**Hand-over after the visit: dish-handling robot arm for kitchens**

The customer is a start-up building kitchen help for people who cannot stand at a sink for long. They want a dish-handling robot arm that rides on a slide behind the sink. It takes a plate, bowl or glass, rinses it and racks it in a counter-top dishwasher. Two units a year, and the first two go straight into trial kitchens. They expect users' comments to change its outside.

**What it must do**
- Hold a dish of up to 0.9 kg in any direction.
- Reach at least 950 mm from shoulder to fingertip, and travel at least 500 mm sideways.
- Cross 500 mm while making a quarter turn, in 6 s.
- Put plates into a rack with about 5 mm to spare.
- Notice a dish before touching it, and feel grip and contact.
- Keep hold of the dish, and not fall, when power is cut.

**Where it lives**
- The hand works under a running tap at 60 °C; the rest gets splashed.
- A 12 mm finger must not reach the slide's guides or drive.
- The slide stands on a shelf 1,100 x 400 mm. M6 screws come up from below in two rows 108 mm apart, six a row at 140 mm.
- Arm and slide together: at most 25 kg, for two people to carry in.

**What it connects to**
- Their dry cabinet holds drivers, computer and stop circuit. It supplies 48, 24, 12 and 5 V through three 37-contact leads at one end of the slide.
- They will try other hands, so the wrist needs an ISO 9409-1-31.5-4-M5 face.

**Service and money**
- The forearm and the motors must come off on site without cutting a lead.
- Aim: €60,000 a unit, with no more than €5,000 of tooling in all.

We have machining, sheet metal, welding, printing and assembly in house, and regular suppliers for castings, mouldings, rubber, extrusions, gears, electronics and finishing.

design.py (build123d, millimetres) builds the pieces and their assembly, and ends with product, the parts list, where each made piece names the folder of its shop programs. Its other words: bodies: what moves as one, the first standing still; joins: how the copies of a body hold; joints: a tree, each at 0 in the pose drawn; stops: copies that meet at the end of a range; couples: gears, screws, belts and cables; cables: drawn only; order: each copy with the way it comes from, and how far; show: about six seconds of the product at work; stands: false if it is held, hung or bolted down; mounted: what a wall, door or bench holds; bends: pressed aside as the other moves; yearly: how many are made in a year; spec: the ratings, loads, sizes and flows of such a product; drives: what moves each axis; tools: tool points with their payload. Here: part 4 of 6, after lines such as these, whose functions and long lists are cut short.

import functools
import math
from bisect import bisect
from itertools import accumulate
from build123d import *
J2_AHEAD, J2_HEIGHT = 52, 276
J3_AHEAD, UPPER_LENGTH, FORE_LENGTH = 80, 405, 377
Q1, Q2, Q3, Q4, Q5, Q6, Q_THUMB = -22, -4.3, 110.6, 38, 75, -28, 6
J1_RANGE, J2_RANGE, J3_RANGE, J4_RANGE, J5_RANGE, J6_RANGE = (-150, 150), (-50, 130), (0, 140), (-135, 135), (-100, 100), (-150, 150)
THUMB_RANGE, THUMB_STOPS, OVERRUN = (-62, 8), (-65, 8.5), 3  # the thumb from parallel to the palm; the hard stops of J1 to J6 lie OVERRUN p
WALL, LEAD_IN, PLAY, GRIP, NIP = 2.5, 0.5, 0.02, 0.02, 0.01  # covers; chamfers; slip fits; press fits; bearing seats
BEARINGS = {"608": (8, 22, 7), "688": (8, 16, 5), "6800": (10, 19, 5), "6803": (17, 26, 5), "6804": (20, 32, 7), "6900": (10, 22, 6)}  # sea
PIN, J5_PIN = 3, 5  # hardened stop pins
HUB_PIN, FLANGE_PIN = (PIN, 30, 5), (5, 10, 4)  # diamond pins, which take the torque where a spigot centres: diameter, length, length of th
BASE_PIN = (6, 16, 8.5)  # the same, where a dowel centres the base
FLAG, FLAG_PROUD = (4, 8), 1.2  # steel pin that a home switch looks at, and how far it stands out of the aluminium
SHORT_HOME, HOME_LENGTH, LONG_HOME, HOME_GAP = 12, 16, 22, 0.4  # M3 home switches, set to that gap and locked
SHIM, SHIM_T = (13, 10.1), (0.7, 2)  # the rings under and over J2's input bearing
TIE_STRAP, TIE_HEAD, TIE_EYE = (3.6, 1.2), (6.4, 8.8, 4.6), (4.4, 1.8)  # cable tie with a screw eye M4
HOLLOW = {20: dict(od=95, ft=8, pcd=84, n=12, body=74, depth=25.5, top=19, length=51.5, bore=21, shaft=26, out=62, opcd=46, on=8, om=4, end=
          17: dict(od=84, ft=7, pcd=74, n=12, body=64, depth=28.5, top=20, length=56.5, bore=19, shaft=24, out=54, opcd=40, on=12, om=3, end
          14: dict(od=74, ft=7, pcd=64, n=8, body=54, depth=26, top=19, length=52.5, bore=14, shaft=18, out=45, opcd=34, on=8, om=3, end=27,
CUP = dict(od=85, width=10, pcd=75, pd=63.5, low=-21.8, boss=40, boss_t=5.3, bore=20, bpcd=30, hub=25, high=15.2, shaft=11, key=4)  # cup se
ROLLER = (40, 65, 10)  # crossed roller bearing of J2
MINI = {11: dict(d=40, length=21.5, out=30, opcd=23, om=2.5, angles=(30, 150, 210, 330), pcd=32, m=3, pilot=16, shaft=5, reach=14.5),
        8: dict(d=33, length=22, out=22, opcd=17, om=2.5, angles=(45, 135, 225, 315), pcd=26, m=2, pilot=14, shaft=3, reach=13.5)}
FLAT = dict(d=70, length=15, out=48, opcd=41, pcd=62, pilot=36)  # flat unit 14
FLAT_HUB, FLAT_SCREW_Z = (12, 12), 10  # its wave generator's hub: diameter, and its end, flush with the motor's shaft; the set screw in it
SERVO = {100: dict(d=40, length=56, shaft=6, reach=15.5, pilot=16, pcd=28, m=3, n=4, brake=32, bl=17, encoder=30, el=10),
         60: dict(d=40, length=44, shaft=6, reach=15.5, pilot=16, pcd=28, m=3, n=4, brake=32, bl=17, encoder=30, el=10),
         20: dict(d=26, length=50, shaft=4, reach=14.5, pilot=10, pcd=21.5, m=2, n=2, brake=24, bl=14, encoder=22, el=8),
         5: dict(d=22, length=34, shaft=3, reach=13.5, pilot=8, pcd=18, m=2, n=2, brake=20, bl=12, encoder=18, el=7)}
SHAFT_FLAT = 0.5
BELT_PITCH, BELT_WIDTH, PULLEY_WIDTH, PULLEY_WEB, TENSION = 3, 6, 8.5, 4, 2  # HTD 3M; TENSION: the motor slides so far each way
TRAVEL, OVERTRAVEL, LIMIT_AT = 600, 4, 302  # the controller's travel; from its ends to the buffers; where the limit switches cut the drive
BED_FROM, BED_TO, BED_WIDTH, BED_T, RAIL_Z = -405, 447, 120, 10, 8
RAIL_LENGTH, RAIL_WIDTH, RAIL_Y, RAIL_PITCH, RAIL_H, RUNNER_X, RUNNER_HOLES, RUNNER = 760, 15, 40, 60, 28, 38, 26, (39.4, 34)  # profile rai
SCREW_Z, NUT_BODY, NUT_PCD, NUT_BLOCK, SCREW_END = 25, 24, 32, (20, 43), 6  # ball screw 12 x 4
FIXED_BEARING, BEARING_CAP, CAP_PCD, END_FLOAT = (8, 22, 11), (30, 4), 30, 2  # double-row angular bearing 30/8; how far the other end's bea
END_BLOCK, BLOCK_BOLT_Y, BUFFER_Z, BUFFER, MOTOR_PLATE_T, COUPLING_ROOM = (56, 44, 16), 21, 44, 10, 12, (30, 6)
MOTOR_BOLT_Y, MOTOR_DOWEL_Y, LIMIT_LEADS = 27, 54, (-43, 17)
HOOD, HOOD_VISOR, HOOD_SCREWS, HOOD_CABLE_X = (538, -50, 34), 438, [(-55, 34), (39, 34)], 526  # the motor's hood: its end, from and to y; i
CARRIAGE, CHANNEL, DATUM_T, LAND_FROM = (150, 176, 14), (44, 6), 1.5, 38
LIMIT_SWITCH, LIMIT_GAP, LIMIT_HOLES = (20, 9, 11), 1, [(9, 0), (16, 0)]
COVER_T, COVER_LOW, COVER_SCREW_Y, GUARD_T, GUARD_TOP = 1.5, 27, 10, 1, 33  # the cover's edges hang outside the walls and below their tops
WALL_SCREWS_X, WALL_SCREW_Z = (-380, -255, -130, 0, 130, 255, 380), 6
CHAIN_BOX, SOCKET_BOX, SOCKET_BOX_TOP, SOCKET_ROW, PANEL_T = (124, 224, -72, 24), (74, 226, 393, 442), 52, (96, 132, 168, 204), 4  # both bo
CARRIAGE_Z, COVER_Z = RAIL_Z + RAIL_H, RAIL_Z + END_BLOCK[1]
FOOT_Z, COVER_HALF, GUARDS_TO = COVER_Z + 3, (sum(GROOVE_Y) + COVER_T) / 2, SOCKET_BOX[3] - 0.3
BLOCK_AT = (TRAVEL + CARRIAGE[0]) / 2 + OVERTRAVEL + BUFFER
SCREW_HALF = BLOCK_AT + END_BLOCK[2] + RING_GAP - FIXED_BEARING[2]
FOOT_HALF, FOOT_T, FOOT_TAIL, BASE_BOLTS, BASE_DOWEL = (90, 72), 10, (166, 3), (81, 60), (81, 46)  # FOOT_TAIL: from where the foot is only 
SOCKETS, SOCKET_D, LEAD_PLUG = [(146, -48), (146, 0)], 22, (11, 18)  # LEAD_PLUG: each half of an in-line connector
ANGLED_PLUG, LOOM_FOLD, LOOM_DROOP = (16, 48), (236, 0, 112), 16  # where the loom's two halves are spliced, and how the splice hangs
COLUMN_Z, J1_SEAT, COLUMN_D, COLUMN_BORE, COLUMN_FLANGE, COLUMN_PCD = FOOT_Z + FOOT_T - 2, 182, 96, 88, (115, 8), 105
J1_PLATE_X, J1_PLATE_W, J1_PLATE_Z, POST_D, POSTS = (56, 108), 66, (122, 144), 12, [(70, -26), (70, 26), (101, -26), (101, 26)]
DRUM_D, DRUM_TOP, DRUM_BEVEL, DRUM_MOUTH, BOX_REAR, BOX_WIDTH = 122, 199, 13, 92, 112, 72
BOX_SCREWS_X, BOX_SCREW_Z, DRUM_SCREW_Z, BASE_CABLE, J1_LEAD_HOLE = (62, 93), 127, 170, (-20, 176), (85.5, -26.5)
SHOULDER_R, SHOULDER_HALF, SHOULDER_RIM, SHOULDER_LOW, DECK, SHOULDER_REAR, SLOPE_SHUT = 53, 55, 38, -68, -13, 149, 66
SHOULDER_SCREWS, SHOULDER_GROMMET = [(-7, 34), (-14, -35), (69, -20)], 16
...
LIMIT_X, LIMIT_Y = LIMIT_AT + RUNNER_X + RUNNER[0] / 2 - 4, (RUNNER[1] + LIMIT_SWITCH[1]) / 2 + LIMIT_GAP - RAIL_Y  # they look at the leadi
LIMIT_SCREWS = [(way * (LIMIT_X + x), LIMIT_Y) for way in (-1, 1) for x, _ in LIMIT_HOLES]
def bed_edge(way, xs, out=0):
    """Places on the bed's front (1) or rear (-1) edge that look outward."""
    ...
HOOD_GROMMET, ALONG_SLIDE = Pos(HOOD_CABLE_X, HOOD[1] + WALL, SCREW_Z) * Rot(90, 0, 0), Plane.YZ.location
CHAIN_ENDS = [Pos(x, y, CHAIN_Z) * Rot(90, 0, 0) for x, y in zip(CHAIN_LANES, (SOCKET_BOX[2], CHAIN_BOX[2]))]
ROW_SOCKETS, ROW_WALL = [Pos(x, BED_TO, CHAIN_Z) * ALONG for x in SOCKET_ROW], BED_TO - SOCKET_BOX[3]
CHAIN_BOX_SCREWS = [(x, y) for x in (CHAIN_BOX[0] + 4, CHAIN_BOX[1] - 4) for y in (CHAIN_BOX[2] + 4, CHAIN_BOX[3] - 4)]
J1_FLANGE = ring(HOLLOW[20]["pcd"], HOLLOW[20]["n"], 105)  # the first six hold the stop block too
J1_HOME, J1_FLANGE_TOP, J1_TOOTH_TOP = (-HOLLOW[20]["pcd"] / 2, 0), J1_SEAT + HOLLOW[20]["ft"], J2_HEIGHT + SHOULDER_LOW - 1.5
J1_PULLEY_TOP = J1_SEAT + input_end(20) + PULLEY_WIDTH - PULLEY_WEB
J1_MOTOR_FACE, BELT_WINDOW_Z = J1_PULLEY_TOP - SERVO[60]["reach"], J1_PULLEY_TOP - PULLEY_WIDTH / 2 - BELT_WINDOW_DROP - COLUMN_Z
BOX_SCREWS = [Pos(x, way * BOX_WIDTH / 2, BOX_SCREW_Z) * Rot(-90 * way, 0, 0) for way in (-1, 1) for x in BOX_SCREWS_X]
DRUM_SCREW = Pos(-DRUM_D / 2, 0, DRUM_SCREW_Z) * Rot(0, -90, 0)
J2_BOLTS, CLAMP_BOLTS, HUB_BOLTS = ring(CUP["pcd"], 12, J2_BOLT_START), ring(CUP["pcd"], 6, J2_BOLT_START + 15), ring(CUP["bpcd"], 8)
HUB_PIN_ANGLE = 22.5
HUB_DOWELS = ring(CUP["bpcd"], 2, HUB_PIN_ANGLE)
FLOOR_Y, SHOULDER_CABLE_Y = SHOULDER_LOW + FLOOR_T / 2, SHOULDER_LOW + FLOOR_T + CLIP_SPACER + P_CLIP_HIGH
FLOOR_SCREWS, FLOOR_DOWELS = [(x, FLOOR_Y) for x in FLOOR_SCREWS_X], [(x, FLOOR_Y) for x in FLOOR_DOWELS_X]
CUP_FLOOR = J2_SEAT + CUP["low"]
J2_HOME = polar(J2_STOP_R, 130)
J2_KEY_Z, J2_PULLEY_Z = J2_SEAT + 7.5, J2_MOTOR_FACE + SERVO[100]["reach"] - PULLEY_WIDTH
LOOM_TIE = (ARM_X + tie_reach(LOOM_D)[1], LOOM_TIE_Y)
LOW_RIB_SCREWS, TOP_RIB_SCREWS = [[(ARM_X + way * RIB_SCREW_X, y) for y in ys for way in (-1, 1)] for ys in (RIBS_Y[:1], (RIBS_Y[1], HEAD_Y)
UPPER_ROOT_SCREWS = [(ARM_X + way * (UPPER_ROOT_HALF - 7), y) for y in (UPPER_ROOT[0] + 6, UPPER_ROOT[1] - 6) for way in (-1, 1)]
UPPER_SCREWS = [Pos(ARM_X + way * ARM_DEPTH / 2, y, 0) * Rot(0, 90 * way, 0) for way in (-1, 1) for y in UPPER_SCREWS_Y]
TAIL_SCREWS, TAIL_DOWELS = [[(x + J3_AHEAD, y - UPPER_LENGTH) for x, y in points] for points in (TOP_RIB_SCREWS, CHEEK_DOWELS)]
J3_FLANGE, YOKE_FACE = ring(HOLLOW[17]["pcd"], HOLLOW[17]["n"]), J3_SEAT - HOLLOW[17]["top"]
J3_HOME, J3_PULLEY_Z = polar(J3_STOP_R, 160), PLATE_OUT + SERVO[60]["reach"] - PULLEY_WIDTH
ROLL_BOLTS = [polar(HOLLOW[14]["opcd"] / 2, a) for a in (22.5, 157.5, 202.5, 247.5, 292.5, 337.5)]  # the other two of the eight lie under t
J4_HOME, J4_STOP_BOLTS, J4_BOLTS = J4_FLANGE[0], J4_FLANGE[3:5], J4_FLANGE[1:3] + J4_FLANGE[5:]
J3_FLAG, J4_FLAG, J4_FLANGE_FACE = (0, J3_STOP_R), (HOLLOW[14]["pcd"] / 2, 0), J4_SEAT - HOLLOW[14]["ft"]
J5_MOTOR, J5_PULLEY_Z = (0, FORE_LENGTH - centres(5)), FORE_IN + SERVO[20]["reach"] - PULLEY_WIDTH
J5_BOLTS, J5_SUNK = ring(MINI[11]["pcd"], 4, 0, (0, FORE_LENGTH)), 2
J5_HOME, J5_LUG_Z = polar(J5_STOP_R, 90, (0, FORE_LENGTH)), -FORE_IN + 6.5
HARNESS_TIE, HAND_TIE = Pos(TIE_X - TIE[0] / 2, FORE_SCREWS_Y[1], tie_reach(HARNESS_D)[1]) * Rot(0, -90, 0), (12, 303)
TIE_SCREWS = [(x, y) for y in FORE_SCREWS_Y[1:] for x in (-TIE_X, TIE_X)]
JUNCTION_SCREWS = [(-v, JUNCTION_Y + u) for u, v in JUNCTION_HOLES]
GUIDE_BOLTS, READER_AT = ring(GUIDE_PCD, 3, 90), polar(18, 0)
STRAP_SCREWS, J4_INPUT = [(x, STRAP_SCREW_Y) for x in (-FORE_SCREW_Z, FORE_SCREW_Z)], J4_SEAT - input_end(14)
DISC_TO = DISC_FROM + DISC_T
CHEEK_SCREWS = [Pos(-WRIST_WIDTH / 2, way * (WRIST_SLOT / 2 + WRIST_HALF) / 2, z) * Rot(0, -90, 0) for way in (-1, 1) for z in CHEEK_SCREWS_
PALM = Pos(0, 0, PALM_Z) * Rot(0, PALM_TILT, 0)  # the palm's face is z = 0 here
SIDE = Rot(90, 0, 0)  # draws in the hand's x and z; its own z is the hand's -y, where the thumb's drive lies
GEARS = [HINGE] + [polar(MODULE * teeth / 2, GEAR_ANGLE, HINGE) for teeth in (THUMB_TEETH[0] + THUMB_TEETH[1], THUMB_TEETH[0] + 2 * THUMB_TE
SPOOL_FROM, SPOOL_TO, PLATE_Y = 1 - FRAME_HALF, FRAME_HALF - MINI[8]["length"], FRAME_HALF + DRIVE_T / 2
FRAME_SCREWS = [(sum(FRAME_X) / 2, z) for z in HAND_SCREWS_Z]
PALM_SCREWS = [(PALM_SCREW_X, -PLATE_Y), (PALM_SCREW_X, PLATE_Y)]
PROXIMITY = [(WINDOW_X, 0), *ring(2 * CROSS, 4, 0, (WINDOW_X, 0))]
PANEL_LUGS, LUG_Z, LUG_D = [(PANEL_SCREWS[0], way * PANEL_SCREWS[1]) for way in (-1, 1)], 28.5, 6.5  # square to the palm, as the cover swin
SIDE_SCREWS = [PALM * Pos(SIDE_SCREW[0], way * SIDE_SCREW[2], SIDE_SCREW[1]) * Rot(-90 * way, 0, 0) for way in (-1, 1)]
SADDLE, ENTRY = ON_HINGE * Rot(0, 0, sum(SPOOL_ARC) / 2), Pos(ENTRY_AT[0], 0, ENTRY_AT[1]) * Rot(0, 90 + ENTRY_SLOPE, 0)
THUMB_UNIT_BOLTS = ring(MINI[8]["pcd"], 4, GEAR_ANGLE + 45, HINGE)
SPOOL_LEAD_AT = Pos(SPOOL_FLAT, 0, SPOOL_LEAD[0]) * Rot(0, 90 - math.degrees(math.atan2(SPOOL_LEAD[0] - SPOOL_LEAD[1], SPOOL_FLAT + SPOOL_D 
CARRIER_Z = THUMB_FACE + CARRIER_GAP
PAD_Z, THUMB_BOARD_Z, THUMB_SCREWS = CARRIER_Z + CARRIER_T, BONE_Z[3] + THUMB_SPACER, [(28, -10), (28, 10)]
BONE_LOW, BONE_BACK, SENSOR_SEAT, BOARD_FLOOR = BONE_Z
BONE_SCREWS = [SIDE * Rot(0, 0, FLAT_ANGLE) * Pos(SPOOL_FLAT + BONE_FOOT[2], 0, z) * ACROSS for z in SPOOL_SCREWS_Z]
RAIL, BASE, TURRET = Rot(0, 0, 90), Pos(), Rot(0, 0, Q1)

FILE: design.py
SHOULDER_AT = TURRET * Pos(-J2_AHEAD, 0, J2_HEIGHT) * SIDE
UPPER_AT = SHOULDER_AT * Rot(0, 0, Q2)
ELBOW_AT = UPPER_AT * Pos(-J3_AHEAD, UPPER_LENGTH, 0)
YOKE_AT = ELBOW_AT * Rot(0, 0, Q3)
FORE_AT = YOKE_AT * Rot(0, Q4, 0)
WRIST_AT = FORE_AT * Pos(0, FORE_LENGTH, 0) * Rot(0, 0, Q5)
TOOL_AT = WRIST_AT * Rot(0, Q6, 0) * Pos(0, FLANGE_Y, 0) * ALONG
HAND_AT = TOOL_AT * Plane((0, 0, FLANGE_FACE + SENSOR_T), x_dir=(0, 0, 1), z_dir=(0, -1, 0)).location
PALM_AT = HAND_AT * PALM
LOOM_SOCKET, SPLICE_AT = Pos(*SOCKETS[0], FOOT_Z + FOOT_T) * Rot(0, 0, -120), TURRET * Pos(*LOOM_FOLD) * Rot(0, 90 + LOOM_DROOP, 0)
THUMB_AT = HAND_AT * Pos(HINGE[0], 0, HINGE[1]) * Rot(0, PALM_TILT - Q_THUMB, 0)
SPOOL_AT = THUMB_AT * SIDE * Rot(0, 0, FLAT_ANGLE)
LEAD_PLUGS = {"slide": Pos(18, HOOD_CABLE_X, SCREW_Z) * Rot(0, -90, 0), "J1": Pos(153, -7, 120), "shoulder": Pos(141, 6, 120), "J3": UPPER_AT * Pos(-14, 250, 0) * ALONG, "forearm": UPPER_AT * Pos(4, 250, 0) * ALONG,
              "thumb motor": PALM_AT * Pos(100, -11, 29) * ACROSS}  # in-line connectors


def point(place, x=0, y=0, z=0):
    return [round(v, 3) for v in (place * Pos(x, y, z)).position]


def way(place, x=0, y=0, z=1):
    return [round(v, 6) for v in ((place * Pos(x, y, z)).position - place.position).normalized()]


# ======================================================================== Putting it together, step by step

PLACES, BODIES, JOINS, JOINTS, COUPLES, DRIVES, STEPS = {}, {"bed": []}, [], [], [], [], [[]]
FASTENERS = {"cap": ("Cap screw M{}x{}", "ISO4762 M{}x{}"), "sunk": ("Countersunk screw M{}x{}", "ISO10642 M{}x{}"), "button": ("Button screw M{}x{}", "ISO7380 M{}x{}"),
             "set": ("Set screw M{}x{}", "ISO4026 M{}x{}"), "tapping": ("Tapping screw {}x{}", "TAPPING {}x{}")}
STANDARD, DOWELS, INLETS = {}, {}, ("Inlet socket", "Inlet socket B", "Inlet socket C")


def copy(piece, body, *places):
    """Notes copies of a piece on a body, and gives their names."""
    first = len(PLACES.setdefault(piece, [])) + 1
    PLACES[piece] += places
    names = [f"{piece}-{first + k}" for k in range(len(places))]
    BODIES.setdefault(body, []).extend(names)
    return names


def step(names, side, travel):
    """The copies come in from the z side of that place."""
    STEPS[-1].append({"put": names, "from": way(side), "travel": travel} if STEPS[-1] else {"put": names})
    return names[0]


def put(piece, body, place, travel=30, side=Pos(), join=None):
    name = step(copy(piece, body, place), place * side, travel)
    if join:
        JOINS.append([name, *join])
    return name


def aside():
    STEPS.append([])


def bring(name, side, travel):
    steps = STEPS.pop()
    STEPS[-1].append({"group": name, "steps": steps})
    step(["@" + name], side, travel)


def by_path(place, *moves):
    """The last step has several straight moves, given from its seat outward, in the axes of that place."""
    STEPS[-1][-1] = {"put": STEPS[-1][-1]["put"], "path": [[round(v, 3) for v in (place * Pos(*move)).position - place.position] for move in moves]}


def spots(place, points, z, side=Pos()):
    return [place * Pos(x, y, z) * side for x, y in points]


def fasten(kind, size, length, body, places):
    """Screws in metal go in with medium thread-locker; the covers' screws go in dry."""
    name, standard = [text.format(size, length) for text in FASTENERS[kind]]
    STANDARD[name] = standard
    step(copy(name, body, *places), places[0], length + 2)


def dowel(d, length, body, places, into):
    DOWELS[f"Dowel {d}x{length}"] = d, length
    names = copy(f"Dowel {d}x{length}", body, *places)
    step(names, places[0], length + 2)
    JOINS.extend([name, into, "press"] for name in names)


def flag(body, place, into):
    """A home switch's target, pressed into the face that the place lies on."""
    d, length = FLAG
    dowel(d, length, body, [place * Pos(0, 0, FLAG_PROUD - length)], into)


def cable_tie(piece, body, place):
    put(piece, body, place, 10)
    fasten("button", 4, 6, body, [place * Pos(0, 0, TIE_EYE[1])])


def sealed_screws(kind, size, length, places, body="hand"):
    """Screws into a sealed room, each on its nylon washer; the places are the washers' seats."""
    m = max(v for v in WASHERS if v <= size)
    step(copy(f"Sealing washer M{m}", body, *places), places[0], 22)
    fasten(kind, size, length, body, [place * Pos(0, 0, WASHERS[m][2]) for place in places])


def joint(name, on, moves, place, limits=None, pose=0, kind="hinge"):
    JOINTS.append({"name": name, "type": kind, "on": on, "moves": moves, "at": point(place), "axis": way(place), **({"range": [v - pose for v in limits]} if limits else {})})


def bearing(size, inner_body, outer_body, place, housing, travel=12, side=Pos()):
    """The outer ring is pressed into its housing. The inner one slides onto its journal up to a shoulder."""
    names = copy(f"Bearing {size} inner ring", inner_body, place) + copy(f"Bearing {size} outer ring", outer_body, place)
    step(names, place * side, travel)
    JOINS.append([names[1], housing, "press"])


def home_switch(body, place, wall, piece="Home switch"):
    """The sensing face lies at the place. The switch is screwed in from its z side, and locked against the wall that ends so far behind the face."""
    put(piece, body, place, LONG_HOME + 2)
    put("Lock nut", body, place * Pos(0, 0, wall), 10)


def motor(axis, watts, body, place, braked=True):
    """A servo motor with its brake and encoder, pushed in from behind."""
    m, name = SERVO[watts], f"Motor {watts} W" + " plain" * (not braked and watts == 20)
    stator, rotor = copy(name + " stator", body, place) + copy(name + " rotor", axis + " rotor", place)
    tail = copy(name + " brake", body, place * Pos(0, 0, -m["length"])) if braked else []
    tail += copy(name + " encoder", body, place * Pos(0, 0, -m["length"] - m["bl"] * braked))
    step([stator, rotor, *tail], place * FLIP, m["reach"] + 3)
    return stator, rotor


def motor_screws(watts, body, place, face, length):
    fasten("cap", SERVO[watts]["m"], length, body, spots(place, ring(SERVO[watts]["pcd"], SERVO[watts]["n"], 90), face))


def keyed_pulley(piece, body, place, shaft, length=3):
    name = put(piece, body, place, PULLEY_WIDTH + 2)
    fasten("set", 3, length, body, [place * Pos(shaft / 2 - SHAFT_FLAT + length, 0, PULLEY_WIDTH / 2) * ACROSS])
    return name


def hollow_unit(name, bodies, housing, output, shaft, travel):
    names = [copy(f"{name} reducer {part}", body, place)[0] for part, body, place in zip(("housing", "output", "input"), bodies, (housing, output, shaft))]
    step(names, housing, travel)
    return names


def belt_drive(number, watts, body, centre, angle, face, wall, screw, large):
    """Motor, pulley and belt of an axis. centre: on the driven pulley's axis; face: the motor's flange; wall: the plate that it is screwed to."""
    axis, m, along = f"J{number}", SERVO[watts], centre * Rot(0, 0, angle)
    place = along * Pos(centres(number), 0, face)
    stator, rotor = motor(axis, watts, body, place)
    motor_screws(watts, body, place, wall, screw)
    small = keyed_pulley(f"Pulley 16 bore {m['shaft']}", axis + " rotor", place * Pos(0, 0, m["reach"] - PULLEY_WIDTH), m["shaft"], 3 + (m["shaft"] < 6))
    belt = copy(axis + " belt", body, along * Pos(0, 0, face + m["reach"] - PULLEY_WIDTH / 2))
    STEPS[-1].append({"put": belt, "in_place": "wound"})
    joint(axis + " input", body, axis + " input", centre)
    joint(axis + " rotor", body, axis + " rotor", place)
    COUPLES.append({"follows": axis + " rotor", "drive": axis + " input", "between": [small, large], "belt": belt[0]})
    return [stator, rotor]


def drive(axis, by, rated, peak, speed, brake, follower=None, ratio=None, between=None):
    DRIVES.append({"joint": axis, "by": list(by), "rated": rated, "peak": peak, "speed": speed, "brake": brake})
    if follower:
        COUPLES.append({"follows": follower, "drive": axis, "ratio": ratio, "between": between, "unit": True})


def panel_socket(body, place, wall, piece="Panel socket"):
    put(piece, body, place, 20)
    put("Socket nut", body, place * Pos(0, 0, -wall - 4), 16 - wall, FLIP)


def chain_end(body, place):
    put("Chain end", body, place, 14)
    put("Chain nut", body, place * Pos(0, 0, -PANEL_T - 5), 10, FLIP)


def lead_plug(name, body, travel=30, side=Pos(), coding=""):
    """An in-line connector, which hangs on its two leads."""
    place = LEAD_PLUGS[name]
    step(copy("Lead socket" + coding, body, place) + copy("Lead plug" + coding, body, place), side, travel)


def build_slide():
    shaft = RAIL * Plane((0, 0, SCREW_Z), x_dir=(0, 1, 0), z_dir=(1, 0, 0)).location
    tail, half, outside = shaft * Rot(0, 180, 0), NUT_BLOCK[0] / 2, BLOCK_AT + END_BLOCK[2]
    bed = put("Bed", "bed", RAIL)
    for y in (-RAIL_Y, RAIL_Y):
        put("Rail", "bed", RAIL * Pos(0, y, RAIL_Z))
    fasten("cap", 4, 16, "bed", spots(RAIL, RAIL_SCREWS, RAIL_Z + 15 - 5.3))
    step(copy("Rail carriage", "base", *spots(RAIL, RUNNERS, RAIL_Z)), shaft, RAIL_LENGTH / 2 + 2 * RUNNER_X)  # run on from the rails' ends
    step(copy("Limit switch", "bed", *[RAIL * Pos(way * LIMIT_X, LIMIT_Y, RAIL_Z) * Rot(0, 0, 90 - 90 * way) for way in (-1, 1)]), RAIL, 20)
    fasten("cap", 3, 16, "bed", spots(RAIL, LIMIT_SCREWS, RAIL_Z + LIMIT_SWITCH[2]))
    dowel(4, 12, "bed", spots(RAIL, MOTOR_DOWELS, RAIL_Z - 6), bed)
    aside()
    plate = put("Slide motor plate", "bed", shaft * Pos(0, 0, BED_TO - MOTOR_PLATE_T))
    put("Slide bush", "bed", shaft * Pos(LIMIT_LEADS[0], LIMIT_LEADS[1] - SCREW_Z, BED_TO - MOTOR_PLATE_T), 14, join=(plate, "glue"))
    face = shaft * Pos(0, 0, BED_TO) * FLIP * Rot(0, 0, 45)
    by = motor("slide", 60, "bed", face)
    motor_screws(60, "bed", face, MOTOR_PLATE_T - COUPLING_ROOM[1], 10)
    for place, piece in zip(ROW_SOCKETS, ("Panel socket", *INLETS)):
        panel_socket("bed", place, ROW_WALL, piece)
    bring("slide motor", RAIL, 50)
    fasten("cap", 4, 45, "bed", spots(RAIL, MOTOR_BOLTS, COVER_Z - 6))
    aside()
    screw, nut = copy("Ball screw", "slide rotor", shaft) + copy("Ball nut", "base", shaft * Pos(0, 0, -half))
    step([screw, nut], shaft, 0)
    put("Nut block", "base", shaft * Pos(0, 0, -half), SCREW_HALF + 50)
    fasten("cap", 4, 20, "base", spots(shaft, ring(NUT_PCD, 4, 45), -half - 10, FLIP))
    for end in (shaft, tail):
        put("Screw block", "bed", end * Pos(0, 0, BLOCK_AT), 45)
        put("Buffer", "bed", end * Pos(0, BUFFER_Z - SCREW_Z, BLOCK_AT) * FLIP, 10)
    fixed, floating = shaft * Pos(0, 0, SCREW_HALF), tail * Pos(0, 0, SCREW_HALF + END_FLOAT)
    step(copy("Fixed bearing inner ring", "slide rotor", fixed) + copy("Fixed bearing outer ring", "bed", fixed), shaft, 35)
    put("Bearing nut", "slide rotor", fixed * Pos(0, 0, FIXED_BEARING[2]), 25)
    put("Bearing cap", "bed", fixed * Pos(0, 0, FIXED_BEARING[2]), 25)
    fasten("cap", 3, 10, "bed", spots(fixed, CAP_SCREWS, FIXED_BEARING[2] + BEARING_CAP[1]))
    rings = copy("Bearing 608 inner ring", "slide rotor", floating) + copy("Bearing 608 outer ring", "bed", floating)
    step(rings, tail, 12)
    JOINS.append([rings[0], screw, "press"])
    coupling = put("Coupling", "slide rotor", shaft * Pos(0, 0, SCREW_THREAD[1] + 1), 16, join=(screw, "clamp"))
    JOINS.append([coupling, by[1], "clamp"])
    bring("ball screw", RAIL, 60)
    by_path(RAIL, (-10, 0, 0), (0, 0, 60))  # it is set down, and pushed onto the motor's shaft
    fasten("cap", 4, 45, "bed", spots(RAIL, BLOCK_SCREWS, COVER_Z - 6))
    put("End plate", "bed", tail * Pos(0, 0, outside), 10)
    fasten("button", 3, 6, "bed", spots(tail, CAP_SCREWS, outside + GUARD_T))
    put("Splash wall", "bed", RAIL * Pos(0, BED_WIDTH / 2 + GUARD_T, 0) * SIDE, 30, FLIP)
    fasten("button", 3, 6, "bed", [RAIL * place for place in bed_edge(1, WALL_SCREWS_X, GUARD_T)])
    put("Chain tray", "bed", RAIL, 0)
    by_path(RAIL, (-20, 0, 0), (0, -30, 0))  # its end slides under the sockets' backs
    fasten("button", 3, 6, "bed", [RAIL * place for place in bed_edge(-1, WALL_SCREWS_X, GUARD_T)])
    carriage = put("Carriage", "base", RAIL * Pos(0, 0, CARRIAGE_Z), 40)
    fasten("cap", 4, 12, "base", spots(RAIL, RUNNER_SCREWS, CARRIAGE_Z + CARRIAGE[2] - 6.5))
    fasten("cap", 4, 12, "base", spots(RAIL, NUT_SCREWS, CARRIAGE_Z + CARRIAGE[2] - 4.5))
    (d, length, _), across = BASE_PIN, math.degrees(math.atan2(*BASE_DOWEL[::-1])) + 90
    dowel(d, length, "base", spots(BASE, FOOT_DOWELS[:1], FOOT_Z - length / 2), carriage)
    put("Diamond pin 6x16", "base", Pos(*FOOT_DOWELS[1], FOOT_Z + length / 2) * Rot(0, 0, across) * FLIP, length + 2, FLIP, (carriage, "press"))  # its lands lie across the line to the dowel
    aside()
    put("Socket box", "bed", BASE)
    chain_end("bed", CHAIN_ENDS[0])
    bring("socket box", Rot(90, 0, 0), 0)
    by_path(BASE, (0, -20, 0), (0, 0, 55))  # it is set down on the tray, and pushed over the sockets' backs
    fasten("tapping", 2.9, 13, "bed", [Pos(x, BED_TO, z) * ALONG for x, z in SOCKET_BOX_SCREWS])
    put("Slide cover", "bed", RAIL * Pos(0, 0, COVER_Z + COVER_T) * FLIP, 32, FLIP)
    fasten("button", 3, 6, "bed", spots(RAIL, COVER_SCREWS, COVER_Z + COVER_T))
    lead_plug("slide", "bed")
    put("Motor hood", "bed", RAIL, 60)
    fasten("button", 3, 10, "bed", spots(RAIL * ALONG_SLIDE, HOOD_SCREWS, BED_TO + 4))
    put("Hood grommet", "bed", RAIL * HOOD_GROMMET, 8)
    put("Loom plug", "bed", ROW_SOCKETS[0], 14)
    joint("slide", "bed", "base", shaft, (-TRAVEL / 2 - OVERTRAVEL, TRAVEL / 2 + OVERTRAVEL), kind="slide")
    joint("slide rotor", "bed", "slide rotor", shaft)
    drive("slide", by, 200, 600, 100, True, "slide rotor", -360 / 4, [screw, nut])


def build_base():
    top, seat_at = FOOT_Z + FOOT_T, Pos(0, 0, J1_SEAT)
    aside()
    put("Base foot", "base", Pos(0, 0, FOOT_Z))
    put("Base column", "base", Pos(0, 0, COLUMN_Z))
    fasten("cap", 4, 14, "base", spots(BASE, ring(COLUMN_PCD, 6, 30), COLUMN_Z + COLUMN_FLANGE[1]))
    aside()
    _, output, shaft = hollow_unit("J1", ("base", "shoulder", "J1 input"), seat_at * Rot(0, 0, 15), TURRET * seat_at, seat_at, 0)
    wheel_at = Pos(0, 0, J1_PULLEY_TOP) * FLIP
    wheel = put("J1 pulley", "J1 input", wheel_at, 10)
    fasten("sunk", 3, 8, "J1 input", spots(wheel_at, ring(HOLLOW[20]["ipcd"], 3), PULLEY_WIDTH))
    bring("J1 reducer", BASE, 45)
    fasten("cap", 3, 16, "base", spots(BASE, J1_FLANGE[6:], J1_FLANGE_TOP))
    put("J1 stop", "base", Pos(0, 0, J1_FLANGE_TOP) * Rot(0, 0, 180), 14)
    fasten("cap", 3, 20, "base", spots(BASE, J1_FLANGE[:6], J1_FLANGE_TOP + J1_STOP_T))
    step(copy("Motor post", "base", *spots(BASE, POSTS, top)), BASE, 20)
    fasten("cap", 4, 12, "base", spots(BASE, POSTS, FOOT_Z + 4.5, FLIP))
    aside()
    plate = put("J1 motor plate", "base", BASE)
    put("Cable bush", "base", Pos(*J1_LEAD_HOLE, J1_PLATE_Z[0]) * Rot(0, 0, 90), 25, join=(plate, "glue"))
    by = belt_drive(1, 60, "base", BASE, 0, J1_MOTOR_FACE, J1_PLATE_Z[1] - J1_MOTOR_FACE, 10, wheel)
    belt = STEPS[-1].pop()
    bring("J1 motor", BASE, 110)
    fasten("cap", 4, 25, "base", spots(BASE, POSTS, J1_PLATE_Z[1] - 5))
    STEPS[-1].append(belt)
    for place, socket_piece, plug in ((LOOM_SOCKET, "Panel socket B", "Angled plug"), (Pos(*SOCKETS[1], top), "Panel socket", "Loom plug")):
        panel_socket("base", place, FOOT_T, socket_piece)
        put(plug, "base", place, 14)
    aside()
    put("Chain box", "base", BASE)
    chain_end("base", CHAIN_ENDS[1])
    bring("chain box", FLIP, 20)
    fasten("tapping", 2.9, 9.5, "base", spots(BASE, CHAIN_BOX_SCREWS, FOOT_Z + FOOT_TAIL[1]))
    bring("base", BASE, 40)
    fasten("cap", 8, 20, "base", spots(BASE, FOOT_BOLTS, top))
    put("Base cover", "base", BASE, 150)
    fasten("button", 3, 16, "base", [DRUM_SCREW * Pos(0, 0, -1)])
    put("Base motor cover", "base", BASE, 150)
    put("Slit grommet", "base", Pos(BOX_REAR - WALL, *BASE_CABLE) * ACROSS, 8)
    fasten("button", 3, 10, "base", BOX_SCREWS[:2])
    fasten("button", 3, 10, "base", BOX_SCREWS[2:])
    lead_plug("J1", "base", side=ACROSS)
    lead_plug("shoulder", "base", side=ALONG, coding=" B")
    joint("J1", "base", "shoulder", BASE, J1_RANGE, Q1)
    drive("J1", by, 30, 82, 60, True, "J1 input", -100, [shaft, output])


def build_shoulder():
    s, u, floor_at = SHOULDER_AT, UPPER_AT, TURRET * Pos(0, 0, J2_HEIGHT + SHOULDER_LOW)
    aside()
    put("Shoulder floor", "shoulder", floor_at)
    face = J1_TOOTH_TOP + HOME_GAP
    home_switch("shoulder", TURRET * Pos(*J1_HOME, face), J2_HEIGHT + SHOULDER_LOW + FLOOR_T - face)
    bring("shoulder floor", TURRET, 20)
    fasten("cap", 4, 16, "shoulder", spots(floor_at, ring(HOLLOW[20]["opcd"], 8), FLOOR_T - 6.5))
    aside()
    housing = put("J2 housing", "shoulder", s)
    outer, inner = copy("J2 roller bearing outer ring", "shoulder", s * Pos(0, 0, J2_ROLLER_Z)) + copy("J2 roller bearing inner ring", "upper arm", u * Pos(0, 0, J2_ROLLER_Z))
    step([outer, inner], s * FLIP, 14)
    put("J2 clamp ring", "shoulder", s * Pos(0, 0, J2_ROLLER_Z), 10, FLIP)
    fasten("sunk", 3, 12, "shoulder", spots(s, CLAMP_BOLTS, J2_ROLLER_Z - 4.5, FLIP))
    put("Roller shim", "upper arm", u * Pos(0, 0, J2_ROLLER_Z + ROLLER[2]), 36)
    hub = put("J2 hub", "upper arm", u, 76)
    JOINS.extend([[outer, housing, "press"], [inner, hub, "press"]])
    put("Diamond pin 3x30", "upper arm", u * Pos(*HUB_DOWELS[0], CUP_FLOOR + CUP["boss_t"] - 0.5) * Rot(0, 0, HUB_PIN_ANGLE + 90) * FLIP, 32, join=(hub, "press"))  # only its head enters the flexspline
    dowel(PIN, 24, "upper arm", [u * Pos(*HUB_DOWELS[1], CUP_FLOOR - 1) * FLIP], hub)
    put("J2 inner clamp", "upper arm", u * Pos(0, 0, -PLATE_IN), 30, FLIP)
    aside()
    flag("upper arm", u * Pos(*J2_HOME, -NECK_OUT) * FLIP, put("Upper drive plate", "upper arm", u))
    bring("upper drive plate", u * FLIP, 26)
    cup = put("J2 reducer flexspline", "upper arm", u * Pos(0, 0, J2_SEAT), 35)
    put("Flexspline washer", "upper arm", u * Pos(0, 0, CUP_FLOOR + CUP["boss_t"]), 32)
    fasten("cap", 6, 40, "upper arm", spots(u, HUB_BOLTS, CUP_FLOOR + CUP["boss_t"] + 4.5))
    bearing("688", "J2 input", "upper arm", s * Pos(0, 0, CUP_FLOOR), hub, 36)
    put("J2 reducer circular spline", "shoulder", s * Pos(0, 0, J2_SEAT) * Rot(0, 0, J2_BOLT_START), 14)
    aside()
    put("J2 input shaft", "J2 input", s)
    put("Key", "J2 input", s * Pos(CUP["shaft"] / 2 - 2.5, 0, J2_KEY_Z) * ACROSS, 6)
    wave = put("J2 reducer wave generator", "J2 input", s * Pos(0, 0, J2_SEAT), 42)
    fasten("set", 4, 6, "J2 input", [s * Pos(0, CUP["shaft"] / 2 + 6, J2_SEAT + 12.5) * ALONG])
    put("Shim ring", "J2 input", s * Pos(0, 0, J2_SEAT + CUP["high"]), 20)
    bring("J2 input", s, 40)
    aside()
    cheek = put("Shoulder drive cheek", "shoulder", s)
    bearing("6900", "J2 input", "shoulder", s * Pos(0, 0, CHEEK_OUT - 1 - BEARINGS["6900"][2]), cheek, 16, FLIP)
    bring("shoulder drive cheek", s, 30)
    fasten("cap", 4, 30, "shoulder", spots(s, J2_BOLTS, CHEEK_OUT - 4.5))
    put("Pulley spacer", "J2 input", s * Pos(0, 0, J2_PULLEY_Z - SHIM_T[1]), 14)
    wheel = keyed_pulley("J2 pulley", "J2 input", s * Pos(0, 0, J2_PULLEY_Z), BEARINGS["6900"][0], 12)
    by = belt_drive(2, 100, "shoulder", s, J2_MOTOR_ANGLE, J2_MOTOR_FACE, CHEEK_OUT - J2_MOTOR_FACE, 10, wheel)
    bring("J2", TURRET, 40)
    fasten("cap", 4, 12, "shoulder", spots(s, FLOOR_SCREWS, CHEEK_OUT - 4))
    dowel(5, 16, "shoulder", spots(s, FLOOR_DOWELS, CHEEK_OUT - 16), cheek)
    aside()
    cheek = put("Shoulder idle cheek", "shoulder", s)
    bearing("6804", "upper arm", "shoulder", s * Pos(0, 0, 1 - IDLE_OUT), cheek)
    dowel(5, 16, "shoulder", spots(s, FLOOR_DOWELS, 16 - IDLE_OUT, FLIP), cheek)
    face = NECK_OUT + FLAG_PROUD + HOME_GAP
    home_switch("shoulder", s * Pos(*J2_HOME, -face) * FLIP, IDLE_OUT - face, "Short home switch")
    bring("shoulder idle cheek", s * FLIP, 30)
    fasten("cap", 4, 12, "shoulder", spots(s, FLOOR_SCREWS, 4 - IDLE_OUT, FLIP))
    clip = floor_at * Pos(CLIP_X - J2_AHEAD, 0, FLOOR_T + CLIP_SPACER) * Rot(0, 0, 90)
    put("Clip spacer", "shoulder", clip * Pos(P_CLIP[4], 0, -CLIP_SPACER), 20)
    step(copy("P-clip band", "shoulder", clip) + copy("P-clip liner", "shoulder", clip), clip, 20)
    fasten("cap", 5, 30, "shoulder", [clip * Pos(P_CLIP[4], 0, 2 * P_CLIP[2] + 0.2)])
    joint("J2", "shoulder", "upper arm", s, J2_RANGE, Q2)
    drive("J2", by, 60, 157, 60, True, "J2 input", -160, [wave, cup])


def build_upper_arm():
    u = UPPER_AT
    step(copy("Upper root", "upper arm", u) + copy("Upper rib", "upper arm", *[u * Pos(ARM_X, y, 0) * ALONG for y in RIBS_Y]) + copy("Upper head", "upper arm", u * Pos(ARM_X, HEAD_Y, 0) * ALONG), u * ALONG, 0)
    by_path(u, (0, 0, 2), (-80, 0, 0))
    fasten("cap", 4, 14, "upper arm", spots(u, UPPER_ROOT_SCREWS + LOW_RIB_SCREWS, -PLATE_OUT, FLIP))
    step(copy("Rib grommet", "upper arm", *[u * Pos(ARM_X, y, 0) * ALONG for y in RIBS_Y]), u * ALONG, 14)
    cable_tie("Loom tie", "upper arm", u * Pos(*LOOM_TIE, -PLATE_IN))
    put("Upper side plate", "upper arm", u)
    by_path(u, (0, 0, GROOVE + 0.5), (0, 10, 0), (0, 0, 30))  # its end slips under the shoulder's cheek
    fasten("sunk", 4, 12, "upper arm", spots(u, UPPER_ROOT_SCREWS, PLATE_OUT))
    fasten("cap", 4, 14, "upper arm", spots(u, LOW_RIB_SCREWS, PLATE_OUT))


def cheek_dowels(side):
    for centre, into in zip(TAIL_DOWELS, ("Upper rib-2", "Upper head-1")):
        dowel(4, 20, "upper arm", [ELBOW_AT * Pos(*centre) * side * Pos(0, 0, ELBOW_CHEEK_OUT - 20)], into)


def build_elbow_drive():
    e, seat_at = ELBOW_AT, Pos(0, 0, J3_SEAT) * FLIP
    aside()
    put("Elbow drive cheek", "upper arm", e)
    _, output, shaft = hollow_unit("J3", ("upper arm", "yoke", "J3 input"), e * seat_at, YOKE_AT * seat_at, e * seat_at, 40)
    guard = e * Pos(0, 0, J3_SEAT - HOLLOW[17]["ft"]) * FLIP
    put("Screw guard", "upper arm", guard, 16)
    fasten("sunk", 3, 20, "upper arm", spots(guard, J3_FLANGE, SCREW_GUARD_T))
    wheel = put("J3 pulley", "J3 input", e * Pos(0, 0, J3_PULLEY_Z), 10)
    fasten("sunk", 3, 8, "J3 input", spots(e, ring(HOLLOW[17]["ipcd"], 3), J3_PULLEY_Z + PULLEY_WIDTH))
    by = belt_drive(3, 60, "upper arm", e, J3_MOTOR_ANGLE, PLATE_OUT, ELBOW_CHEEK_OUT - PLATE_OUT, 10, wheel)
    put("Pulley bridge", "upper arm", e, 15)
    fasten("cap", 3, 16, "upper arm", spots(e, BRIDGE_FEET, ELBOW_HALF - WALL - 3.5))
    bring("elbow drive", e, 80)
    cheek_dowels(Pos())
    fasten("cap", 4, 20, "upper arm", spots(e, TAIL_SCREWS, ELBOW_CHEEK_OUT))
    joint("J3", "upper arm", "yoke", e, J3_RANGE, Q3)
    drive("J3", by, 30, 54, 60, True, "J3 input", -100, [shaft, output])  # the unit's 24 N m at 2000 rpm is 30 N m at this input's 1000 rpm

def build_roll():
    f, k, u = FORE_AT * ALONG, YOKE_AT * ALONG, HOLLOW[14]
    seat_at = Pos(0, 0, J4_SEAT) * FLIP * Rot(0, 0, -22.5)
    root = put("Forearm root", "forearm", f)
    _, output, shaft = hollow_unit("J4", ("forearm", "yoke", "J4 rotor"), f * seat_at, k * seat_at, f * seat_at, 36)
    fasten("cap", 3, 16, "forearm", spots(f, J4_BOLTS, J4_FLANGE_FACE, FLIP))
    put("J4 stop", "forearm", f * Pos(0, 0, J4_FLANGE_FACE) * Rot(0, 180, 0), 14)
    fasten("cap", 3, 20, "forearm", spots(f, J4_STOP_BOLTS, J4_FLANGE_FACE - J4_STOP_T, FLIP))
    put("Long home switch", "forearm", f * Pos(*J4_HOME, J4_LUG_TOP + FLAG_PROUD + HOME_GAP), LONG_HOME + 2, FLIP)
    put("Lock nut", "forearm", f * Pos(*J4_HOME, J4_FLANGE_FACE) * FLIP * Rot(0, 0, 22.5), 6)
    hub = put("Rotor hub", "J4 rotor", f, 32)
    fasten("cap", 3, 25, "J4 rotor", spots(f, ring(u["ipcd"], 3, 22.5), ROTOR_HUB_END))
    rotor = put("J4 motor rotor", "J4 rotor", f * Pos(0, 0, STATOR_Y), 25, join=(hub, "glue"))
    stator = put("J4 motor stator", "forearm", f * Pos(0, 0, STATOR_Y), 30, join=(root, "glue"))
    put("J4 encoder ring", "J4 rotor", f * Pos(0, 0, ROTOR_HUB_END - 1.5), 10, join=(hub, "glue"))
    aside()
    put("Guide tube", "forearm", f, 10, FLIP, (put("Cable guide", "forearm", f), "press"))
    put("J4 encoder reader", "forearm", f * Pos(*READER_AT, ROOT_END) * FLIP, 10)
    fasten("cap", 2, 6, "forearm", spots(f, [READER_AT], ROOT_END + 3))
    bring("cable guide", f, 90)
    fasten("cap", 2.5, 10, "forearm", spots(f, GUIDE_BOLTS, ROOT_END + 3))
    aside()
    yoke = put("Elbow yoke", "yoke", YOKE_AT)
    put("Elbow trunnion", "yoke", YOKE_AT, 14, FLIP, (yoke, "press"))
    flag("yoke", YOKE_AT * Pos(*J3_FLAG, YOKE_FACE - YOKE_T) * FLIP, yoke)
    flag("yoke", k * Pos(*J4_FLAG, J4_LUG_TOP), yoke)
    put("Harness bush", "yoke", k, 8, FLIP, (yoke, "press"))
    bring("yoke", k * FLIP, 20)
    fasten("cap", 3, 12, "yoke", spots(k, ROLL_BOLTS, ROLL_FLOOR, FLIP))
    put("Harness guide", "yoke", YOKE_AT, 0)
    by_path(YOKE_AT, (0, -4, 0), (0, 0, 55))  # its duct is set down over the threaded harness
    fasten("button", 3, 12, "yoke", spots(k, GUIDE_SCREWS, ROLL_FLOOR - 6, FLIP))
    for side in (Rot(0, 90, 0), Rot(0, -90, 0)):
        strap = FORE_AT * side * Pos(0, 0, ROOT_FLAT)
        put("Cover strap", "forearm", strap, 6)
        fasten("sunk", 3, 8, "forearm", spots(strap, STRAP_SCREWS, STRAP[1]))
    joint("J4", "yoke", "forearm", f, J4_RANGE, Q4)
    joint("J4 rotor", "forearm", "J4 rotor", f)
    drive("J4", [stator, rotor], 7.8, 28, 90, False, "J4 rotor", 100, [shaft, output])  # no brake: without power the driver shorts the windings


def mini_unit(name, bodies, housing, output, shaft):
    names = [copy(f"{name} reducer {part}", body, place)[0] for part, body, place in zip(("housing", "output", "input"), bodies, (housing, output, shaft))]
    step(names, housing * FLIP, 18)
    return names


def build_wrist():
    f, w, r = FORE_AT, WRIST_AT, WRIST_AT * ALONG
    centre = f * Pos(0, FORE_LENGTH, 0)
    aside()
    put("Forearm drive plate", "forearm", f)
    _, output, shaft = mini_unit("J5", ("forearm", "wrist", "J5 input"), centre * Pos(0, 0, FORE_IN), w * Pos(0, 0, FORE_IN), centre * Pos(0, 0, FORE_IN))
    fasten("cap", 3, 10, "forearm", spots(f, J5_BOLTS, FORE_OUT))
    wheel = keyed_pulley("J5 pulley", "J5 input", centre * Pos(0, 0, J5_PULLEY_Z), MINI[11]["shaft"], 6)
    by = belt_drive(5, 20, "forearm", centre, -90, FORE_IN, FORE_OUT - FORE_IN - J5_SUNK, 8, wheel)
    cable_tie("Hand tie", "forearm", f * Pos(*HAND_TIE, FORE_IN) * Rot(0, 180, 0))  # takes the pull of the hand's two cables off their plugs
    cable_tie("J6 tie", "forearm", f * Pos(*J6_TIE, FORE_IN) * FLIP)  # does the same for J6's lead, and holds the fixed end of its loop
    joint("J5", "forearm", "wrist", w, J5_RANGE, Q5)
    drive("J5", by, 6, 11, 90, True, "J5 input", -100, [shaft, output])
    housing = put("Wrist housing", "wrist", r, 30, Rot(-90, 0, 0))
    put("Wrist bush", "wrist", r * Pos(*J6_HOME, DISC_FROM), 8, join=(housing, "glue"))
    for centre_x in (-1, 1):  # these go into the slot from its open sides
        fasten("cap", 2.5, 8, "wrist", spots(w, [p for p in mini_bolts(11) if p[0] * centre_x > 0], WRIST_SLOT / 2, FLIP))
        by_path(w, (0, 0, -10), (20 * centre_x, 0, 0))
    face = r * Pos(0, 0, DISC_FROM) * Rot(0, 0, 90)
    by = motor("J6", 20, "wrist", face, False)
    motor_screws(20, "wrist", face, DISC_T - 1.6, 8)
    seat_at = r * Pos(0, 0, DISC_TO)
    wave_at = face * Pos(0, 0, DISC_T)
    wave = put("J6 reducer input", "J6 rotor", wave_at, 14)  # its D bore takes the torque, and the set screw the thrust
    fasten("set", 2, 3, "J6 rotor", [wave_at * Pos(SERVO[20]["shaft"] / 2 - SHAFT_FLAT + 3, 0, FLAT_SCREW_Z) * ACROSS])
    aside()
    unit = copy("J6 reducer housing", "wrist", seat_at) + copy("J6 reducer output", "hand", TOOL_AT * Pos(0, 0, DISC_TO - FLANGE_Y) * Rot(0, 0, 22.5))
    step(unit, r, 0)
    dowel(PIN, 12, "wrist", spots(seat_at, J6_PINS, FLAT["length"] - 6), unit[0])  # on the bench, with the housing's back on the anvil
    bring("J6 reducer", r, 14)  # it slides over its wave generator
    fasten("cap", 3, 10, "wrist", spots(r, DISC_BOLTS, DISC_FROM, FLIP))
    fasten("cap", 2, 5, "wrist", [r * place for place in CHEEK_SCREWS])
    put("Home switch", "wrist", seat_at * Pos(*J6_HOME, FLAT["length"] + 1 + (FLANGE_T - PIN) / 2 - HOME_GAP) * FLIP, HOME_LENGTH + 2, FLIP)
    put("Lock nut", "wrist", seat_at * Pos(*J6_HOME, FLAT["length"]), 6)  # the flange's pin passes over it
    joint("J6", "wrist", "hand", r, J6_RANGE, Q6)
    joint("J6 rotor", "wrist", "J6 rotor", r)
    drive("J6", by, 4, 12, 90, False, "J6 rotor", -100, [wave, unit[1]])
    aside()
    trunnion = put("Wrist trunnion", "wrist", w)
    dowel(J5_PIN, 24, "wrist", [w * Pos(0, -6, J5_LUG_Z) * ALONG], trunnion)
    far = centre * Pos(0, 0, 1 - FORE_OUT)
    rings = copy("Bearing 6800 inner ring", "wrist", far) + copy("Bearing 6800 outer ring", "forearm", far)
    JOINS.append([step(rings, far * FLIP, 12), trunnion, "press"])  # on the bench, with the trunnion's back on the anvil
    bring("wrist trunnion", w * FLIP, 10)
    for centre_x in (-1, 1):  # these go in from the sides, under the bearing
        fasten("cap", 3, 8, "wrist", spots(w, [p for p in mini_bolts(11) if p[0] * centre_x > 0], -WRIST_HALF - 4, FLIP))
        by_path(w, (0, 0, -10), (20 * centre_x, 0, 0))
    for x, y in TIE_SCREWS:
        if (x, y) == (TIE_X, FORE_SCREWS_Y[1]):
            aside()
            put("Forearm tie", "forearm", f * Pos(x, y, 0) * ACROSS)
            cable_tie("Harness tie", "forearm", f * HARNESS_TIE)
            bring("harness tie", f * FLIP, 20)
        else:
            put("Forearm tie", "forearm", f * Pos(x, y, 0) * ACROSS, 20, Rot(0, 90, 0))
    fasten("sunk", 3, 12, "forearm", spots(f, TIE_SCREWS, FORE_OUT))
    bring("wrist", f, 30)
    fasten("sunk", 4, 12, "forearm", spots(f, ROOT_SCREWS, FORE_OUT))
    aside()
    put("Forearm idle plate", "forearm", f)
    face = J5_LUG_Z - J5_PIN / 2 - HOME_GAP
    home_switch("forearm", f * Pos(*J5_HOME, face) * FLIP, FORE_OUT + face)
    step(copy("Spacer 3x5", "forearm", *spots(f, JUNCTION_SCREWS, -FORE_IN)), f, 10)
    put("Junction board", "forearm", f * Pos(0, JUNCTION_Y, SPACER - FORE_IN) * Rot(0, 0, 90), 10)
    fasten("cap", 3, 12, "forearm", spots(f, JUNCTION_SCREWS, SPACER + BOARD_T - FORE_IN))
    bring("forearm idle plate", f * FLIP, 30)
    fasten("sunk", 4, 12, "forearm", spots(f, ROOT_SCREWS, -FORE_OUT, FLIP))
    fasten("sunk", 3, 12, "forearm", spots(f, TIE_SCREWS, -FORE_OUT, FLIP))


def build_forearm():
    e = ELBOW_AT
    aside()
    build_roll()
    build_wrist()
    bring("forearm", e * FLIP, 90)
    fasten("cap", 3, 12, "yoke", spots(YOKE_AT, ring(HOLLOW[17]["opcd"], HOLLOW[17]["on"]), YOKE_FACE - YOKE_T + 4, FLIP))
    aside()
    cheek = put("Elbow idle cheek", "upper arm", e)
    bearing("6803", "yoke", "upper arm", e * Pos(0, 0, -PLATE_OUT - BEARINGS["6803"][2]), cheek)
    face = YOKE_FACE - YOKE_T - FLAG_PROUD - HOME_GAP
    home_switch("upper arm", e * Pos(*J3_HOME, face) * FLIP, ELBOW_CHEEK_OUT + face)
    bring("elbow idle cheek", e * FLIP, 30)
    cheek_dowels(FLIP)
    fasten("cap", 4, 20, "upper arm", spots(e, TAIL_SCREWS, -ELBOW_CHEEK_OUT, FLIP))


def build_thumb_drive():
    side, spool, out = HAND_AT * SIDE, SPOOL_AT, FRAME_HALF + DRIVE_T
    wheel_at, idler_at, pinion_at = [side * Pos(*centre) * Rot(0, 0, GEAR_ANGLE) for centre in GEARS]
    flange, teeth, hub_screw = Pos(0, 0, FRAME_HALF), Pos(0, 0, GEAR_Y[0]), Pos(MINI[8]["shaft"] / 2 - SHAFT_FLAT + 3, 0, GEAR_Y[1] + 2) * ACROSS
    aside()
    plate = put("Thumb drive plate", "hand", side)
    _, output, shaft = mini_unit("Thumb", ("hand", "thumb", "thumb input"), wheel_at * flange * Rot(0, 0, 45), spool * flange, wheel_at * flange)
    fasten("cap", 2, 8, "hand", spots(side, THUMB_UNIT_BOLTS, out - 2))
    by = motor("thumb", 5, "hand", pinion_at * flange)
    motor_screws(5, "hand", pinion_at * flange, DRIVE_T, 10)
    wheel = put("Thumb wheel", "thumb input", wheel_at * teeth, 10)
    fasten("set", 2, 3, "thumb input", [wheel_at * hub_screw])
    pinion = put("Thumb pinion", "thumb rotor", pinion_at * teeth, 10)
    fasten("set", 2, 3, "thumb rotor", [pinion_at * hub_screw])
    idler = put("Thumb idler", "thumb idler", idler_at * teeth * Rot(0, 0, 180 / THUMB_TEETH[1]), 10)
    put("Idler pin", "hand", idler_at, 14, join=(plate, "press"))
    aside()
    drum = put("Thumb spool", "thumb", spool)
    dowel(PIN, 12, "thumb", [spool * Pos(0, THUMB_STOP_R, SPOOL_FROM + 7.5) * FLIP], drum)
    bring("thumb spool", spool * FLIP, 10)
    fasten("cap", 2.5, 20, "thumb", spots(spool, mini_bolts(8), SPOOL_TO - 15, FLIP))
    bring("thumb drive", side, 75)
    fasten("sunk", 3, 12, "hand", spots(side, FRAME_SCREWS, out))
    aside()
    plate = put("Thumb bearing plate", "hand", side)
    bearing("688", "thumb", "hand", side * Pos(*HINGE, 1 - out), plate)
    bring("thumb bearing", side * FLIP, 15)
    fasten("sunk", 3, 12, "hand", spots(side, FRAME_SCREWS, -out, FLIP))
    joint("thumb", "hand", "thumb", spool, THUMB_RANGE, Q_THUMB)
    for name, place in (("thumb input", wheel_at), ("thumb idler", idler_at), ("thumb rotor", pinion_at)):
        joint(name, "hand", name, place)
    drive("thumb", by, 3.3, 4.8, 60, True, "thumb input", -100, [shaft, output])  # 0.024 N m x 240 at 60 %; the brake keeps the pinch when the power is cut
    COUPLES.append({"follows": "thumb idler", "drive": "thumb input", "ratio": -THUMB_TEETH[0] / THUMB_TEETH[1], "between": [idler, wheel]})
    COUPLES.append({"follows": "thumb rotor", "drive": "thumb idler", "ratio": -THUMB_TEETH[1] / THUMB_TEETH[2], "between": [pinion, idler]})


def build_hand():
    t, h, p = TOOL_AT, HAND_AT, PALM_AT
    aside()
    flange = put("Tool flange", "hand", t)
    dowel(PIN, 12, "hand", [t * Pos(0, FLANGE_D / 2 - 5, FLANGE_T / 2) * ALONG], flange)
    put("Diamond pin 5x10", "hand", t * Pos(0, FLANGE_PCD / 2, FLANGE_FACE + FLANGE_PIN[2] - 0.5) * FLIP, 12, FLIP, (flange, "press"))
    bring("tool flange", t, 12)
    fasten("cap", 3, 8, "hand", spots(t, ring(FLAT["opcd"], 4, 22.5), FLANGE_T - 3.5))
    put("Force sensor", "hand", t * Pos(0, 0, FLANGE_FACE), 10)
    fasten("cap", 5, 10, "hand", spots(t, ring(FLANGE_PCD, 4, 45), FLANGE_FACE + 4))
    aside()
    put("Hand frame", "hand", h * ACROSS)
    put("Collar seal", "hand", h * ACROSS * Pos(0, 0, O_RING_X), 10, FLIP)
    bring("hand frame", h * ACROSS, 10)
    fasten("cap", 3, 12, "hand", spots(h * ACROSS, ring(FLANGE_PCD, 4), FRAME_X[1] - 10))
    build_thumb_drive()
    aside()
    shell = put("Palm shell", "hand", h)
    put("Window", "hand", p, 10, FLIP, (shell, "glue"))
    put("Spool seal", "hand", h * SADDLE, 25, Rot(0, -90, 0), (shell, "glue"))
    put("Seam gasket", "hand", h, 10, join=(shell, "glue"))
    pads = copy("Palm pad", "hand", *spots(p, PADS, 0))
    step(pads, p, 8)
    JOINS.extend([name, shell, "glue"] for name in pads)  # all round the flange, which shuts the hole
    aside()
    board = put("Palm board", "hand", p * Pos(0, 0, PALM_BOARD_Z))
    cells = copy("Pressure sensor", "hand", *spots(p, PADS, PALM_BOARD_Z, FLIP))
    eyes = copy("Proximity sensor", "hand", *spots(p, PROXIMITY, PALM_BOARD_Z, FLIP))
    step(cells + eyes, p * FLIP, 6)
    chips = copy("Touch chip", "hand", *spots(p, PADS[4:], SKIN + 1.2, FLIP))
    step(chips, p * FLIP, 4)
    JOINS.extend([[name, board, "solder"] for name in cells + eyes] + [[chip, cell, "glue"] for chip, cell in zip(chips, cells[4:])])
    bring("palm board", p, 20)
    step(copy("Spacer 2x5", "hand", *spots(p, BOARD_POSTS, PALM_BOARD_Z + BOARD_T)), p, 10)
    put("Control board", "hand", p * Pos(0, 0, CONTROL_Z), 10)
    fasten("tapping", 2.2, 13, "hand", spots(p, BOARD_POSTS, CONTROL_Z + BOARD_T))
    bring("palm", h * FLIP, 70)
    sealed_screws("button", 2.5, 8, spots(p, PALM_SCREWS, 0, FLIP))
    lead_plug("thumb motor", "hand", side=p)
    aside()
    shell = put("Back shell", "hand", h)
    put("Cover gasket", "hand", h, 15, PALM, (shell, "glue"))
    bring("back shell", h, 40)
    sealed_screws("tapping", 2.2, 9.5, spots(p, SHELL_SCREWS, 2 + WASHERS[2][2], FLIP))
    fasten("tapping", 2.2, 9.5, "hand", spots(h, COLLAR_SCREWS, COLLAR_EAR[1], FLIP))
    for place in SIDE_SCREWS:
        sealed_screws("button", 2.5, 12, [h * place])


def close_hand():
    """The thumb's lead and the two cables are plugged in through the open back."""
    h, p = HAND_AT, PALM_AT
    aside()
    put("Cable insert", "hand", h * ENTRY, 30, FLIP, (put("Back cover", "hand", h), "press"))
    bring("back cover", h * Rot(0, -62, 0), 30)
    STEPS[-1][-1]["turn"] = {"at": point(p, PANEL[1] + LEDGE[0], 0, 29), "axis": way(h, 0, 1, 0), "angle": 9}
    fasten("tapping", 2.2, 9.5, "hand", spots(p, PANEL_LUGS, LUG_Z + 3.5))


def build_thumb():
    """Its lead has a plug at each end. These pass the open holes in bone and spool, and a slit sleeve is then glued round the lead in each."""
    b = THUMB_AT
    put("Spool bush", "thumb", SPOOL_AT * SPOOL_LEAD_AT * Pos(0, 0, -SPOOL_BUSH[2] - 0.5), 8, join=("Thumb spool-1", "glue"))
    aside()
    bone = put("Thumb bone", "thumb", b)
    sensors = copy("Three-axis sensor", "thumb", *spots(b, THUMB_SENSORS, SENSOR_SEAT))
    step(sensors, b, 14)
    sealed_screws("button", 3, 8, spots(b, THUMB_SENSORS, BONE_BACK, FLIP), "thumb")
    step(copy("Spacer 2x1", "thumb", *spots(b, THUMB_POSTS, BOARD_FLOOR)), b, 10)
    put("Thumb board", "thumb", b * Pos(0, 0, THUMB_BOARD_Z), 10)
    fasten("cap", 2, 5, "thumb", spots(b, THUMB_POSTS, THUMB_BOARD_Z + BOARD_T))
    put("Spool bush", "thumb", b * Pos(*THUMB_LEAD, BONE_LOW + 1.5), 10, FLIP, (bone, "glue"))
    put("Thumb gasket", "thumb", b * Pos(0, 0, CARRIER_Z - THUMB_GASKET[1]), 6, join=(bone, "glue"))
    aside()
    carrier = put("Pad carrier", "thumb", b * Pos(0, 0, CARRIER_Z))
    put("Thumb bush", "thumb", b * Pos(*CHIP_LEADS, CARRIER_Z), 4, join=(carrier, "glue"))
    chips = copy("Touch chip", "thumb", *spots(b, THUMB_CHIPS, PAD_Z))
    step(chips, b, 4)
    bring("pad carrier", b, 10)
    fasten("cap", 2.5, 10, "thumb", spots(b, CARRIER_SCREWS, CARRIER_SEAT, FLIP))
    cushion = put("Thumb pad", "thumb", b * Pos(0, 0, PAD_Z), 8, join=(carrier, "glue"))  # last, with gap-filling glue, so that it leaves the sensors unstrained
    JOINS.extend([[chip, carrier, "glue"] for chip in chips] + [[cushion, sensor, "glue"] for sensor in sensors])
    put("Thumb", "thumb", b, 30, FLIP)
    fasten("button", 3, 8, "thumb", spots(b, THUMB_SCREWS, BONE_LOW - 3.4, FLIP))
    bring("thumb", b * BONE_SCREWS[0], 40)
    fasten("cap", 3, 14, "thumb", [b * place for place in BONE_SCREWS])


def fit_covers():
    s, u, e, f = SHOULDER_AT, UPPER_AT, ELBOW_AT, FORE_AT
    put("Shoulder cover", "shoulder", s, 60)
    fasten("button", 3, 20, "shoulder", spots(s, SHOULDER_SCREWS, SHOULDER_HALF - 1.5))
    put("Shoulder grommet", "shoulder", s * Pos(SHOULDER_REAR - WALL, SHOULDER_CABLE_Y, 0) * ACROSS, 25, Rot(0, 90, 0))
    put("Shoulder far cover", "shoulder", s, 60, FLIP)
    fasten("button", 3, 16, "shoulder", spots(s, SHOULDER_SCREWS, 1.5 - SHOULDER_HALF, FLIP))
    lead_plug("J3", "upper arm", 40, u * Rot(0, -90, 0))
    lead_plug("forearm", "upper arm", 40, u * ACROSS, " B")
    put("Upper far cover", "upper arm", u, 60, FLIP)
    put("Upper cover", "upper arm", u, 60)
    for row in (UPPER_SCREWS[:3], UPPER_SCREWS[3:]):
        fasten("button", 3, 20, "upper arm", [u * row[0]])
        fasten("button", 3, 12, "upper arm", [u * place for place in row[1:]])
    put("Elbow cover", "upper arm", e, 55)
    fasten("button", 3, 6, "upper arm", spots(e, ELBOW_SCREWS[:2], ELBOW_HALF))
    fasten("button", 3, 20, "upper arm", spots(e, ELBOW_SCREWS[2:], ELBOW_HALF - 1.5))
    put("Elbow far cover", "upper arm", e, 55, FLIP)
    fasten("button", 3, 20, "upper arm", spots(e, ELBOW_FAR_SCREWS, 1.5 - ELBOW_HALF, FLIP))
    put("Forearm cover", "forearm", f, 60)
    put("Forearm far cover", "forearm", f, 60, FLIP)
    for side in (-1, 1):
        for ys, length in ((FORE_SCREWS_Y[:1], 4), (FORE_SCREWS_Y[1:], 25)):
            fasten("button", 3, length, "forearm", [f * Pos(side * FORE_DEPTH / 2, y, z) * Rot(0, 90 * side, 0) for y in ys for z in (-FORE_SCREW_Z, FORE_SCREW_Z)])


for stage in (build_slide, build_base, build_shoulder, build_upper_arm, build_elbow_drive, build_forearm, build_hand, build_thumb, close_hand, fit_covers):
    stage()


# ======================================================================== Cables

def cable(d, finish, *runs):
    """A smooth cable through runs of (body, place, point, point, ...)."""
    marks = [(body, Vector(point(place, *p))) for body, place, *points in runs for p in points]
    chords = [b - a for (_, a), (_, b) in zip(marks, marks[1:])]
    ways = [chords[0], *(a * (b.length / a.length) + b * (a.length / b.length) for a, b in zip(chords, chords[1:])), chords[-1]]
    return {"d": d, "finish": finish, "through": [[body, [round(v, 2) for v in p], [round(v, 4) for v in w.normalized()]] for (body, p), w in zip(marks, ways)]}
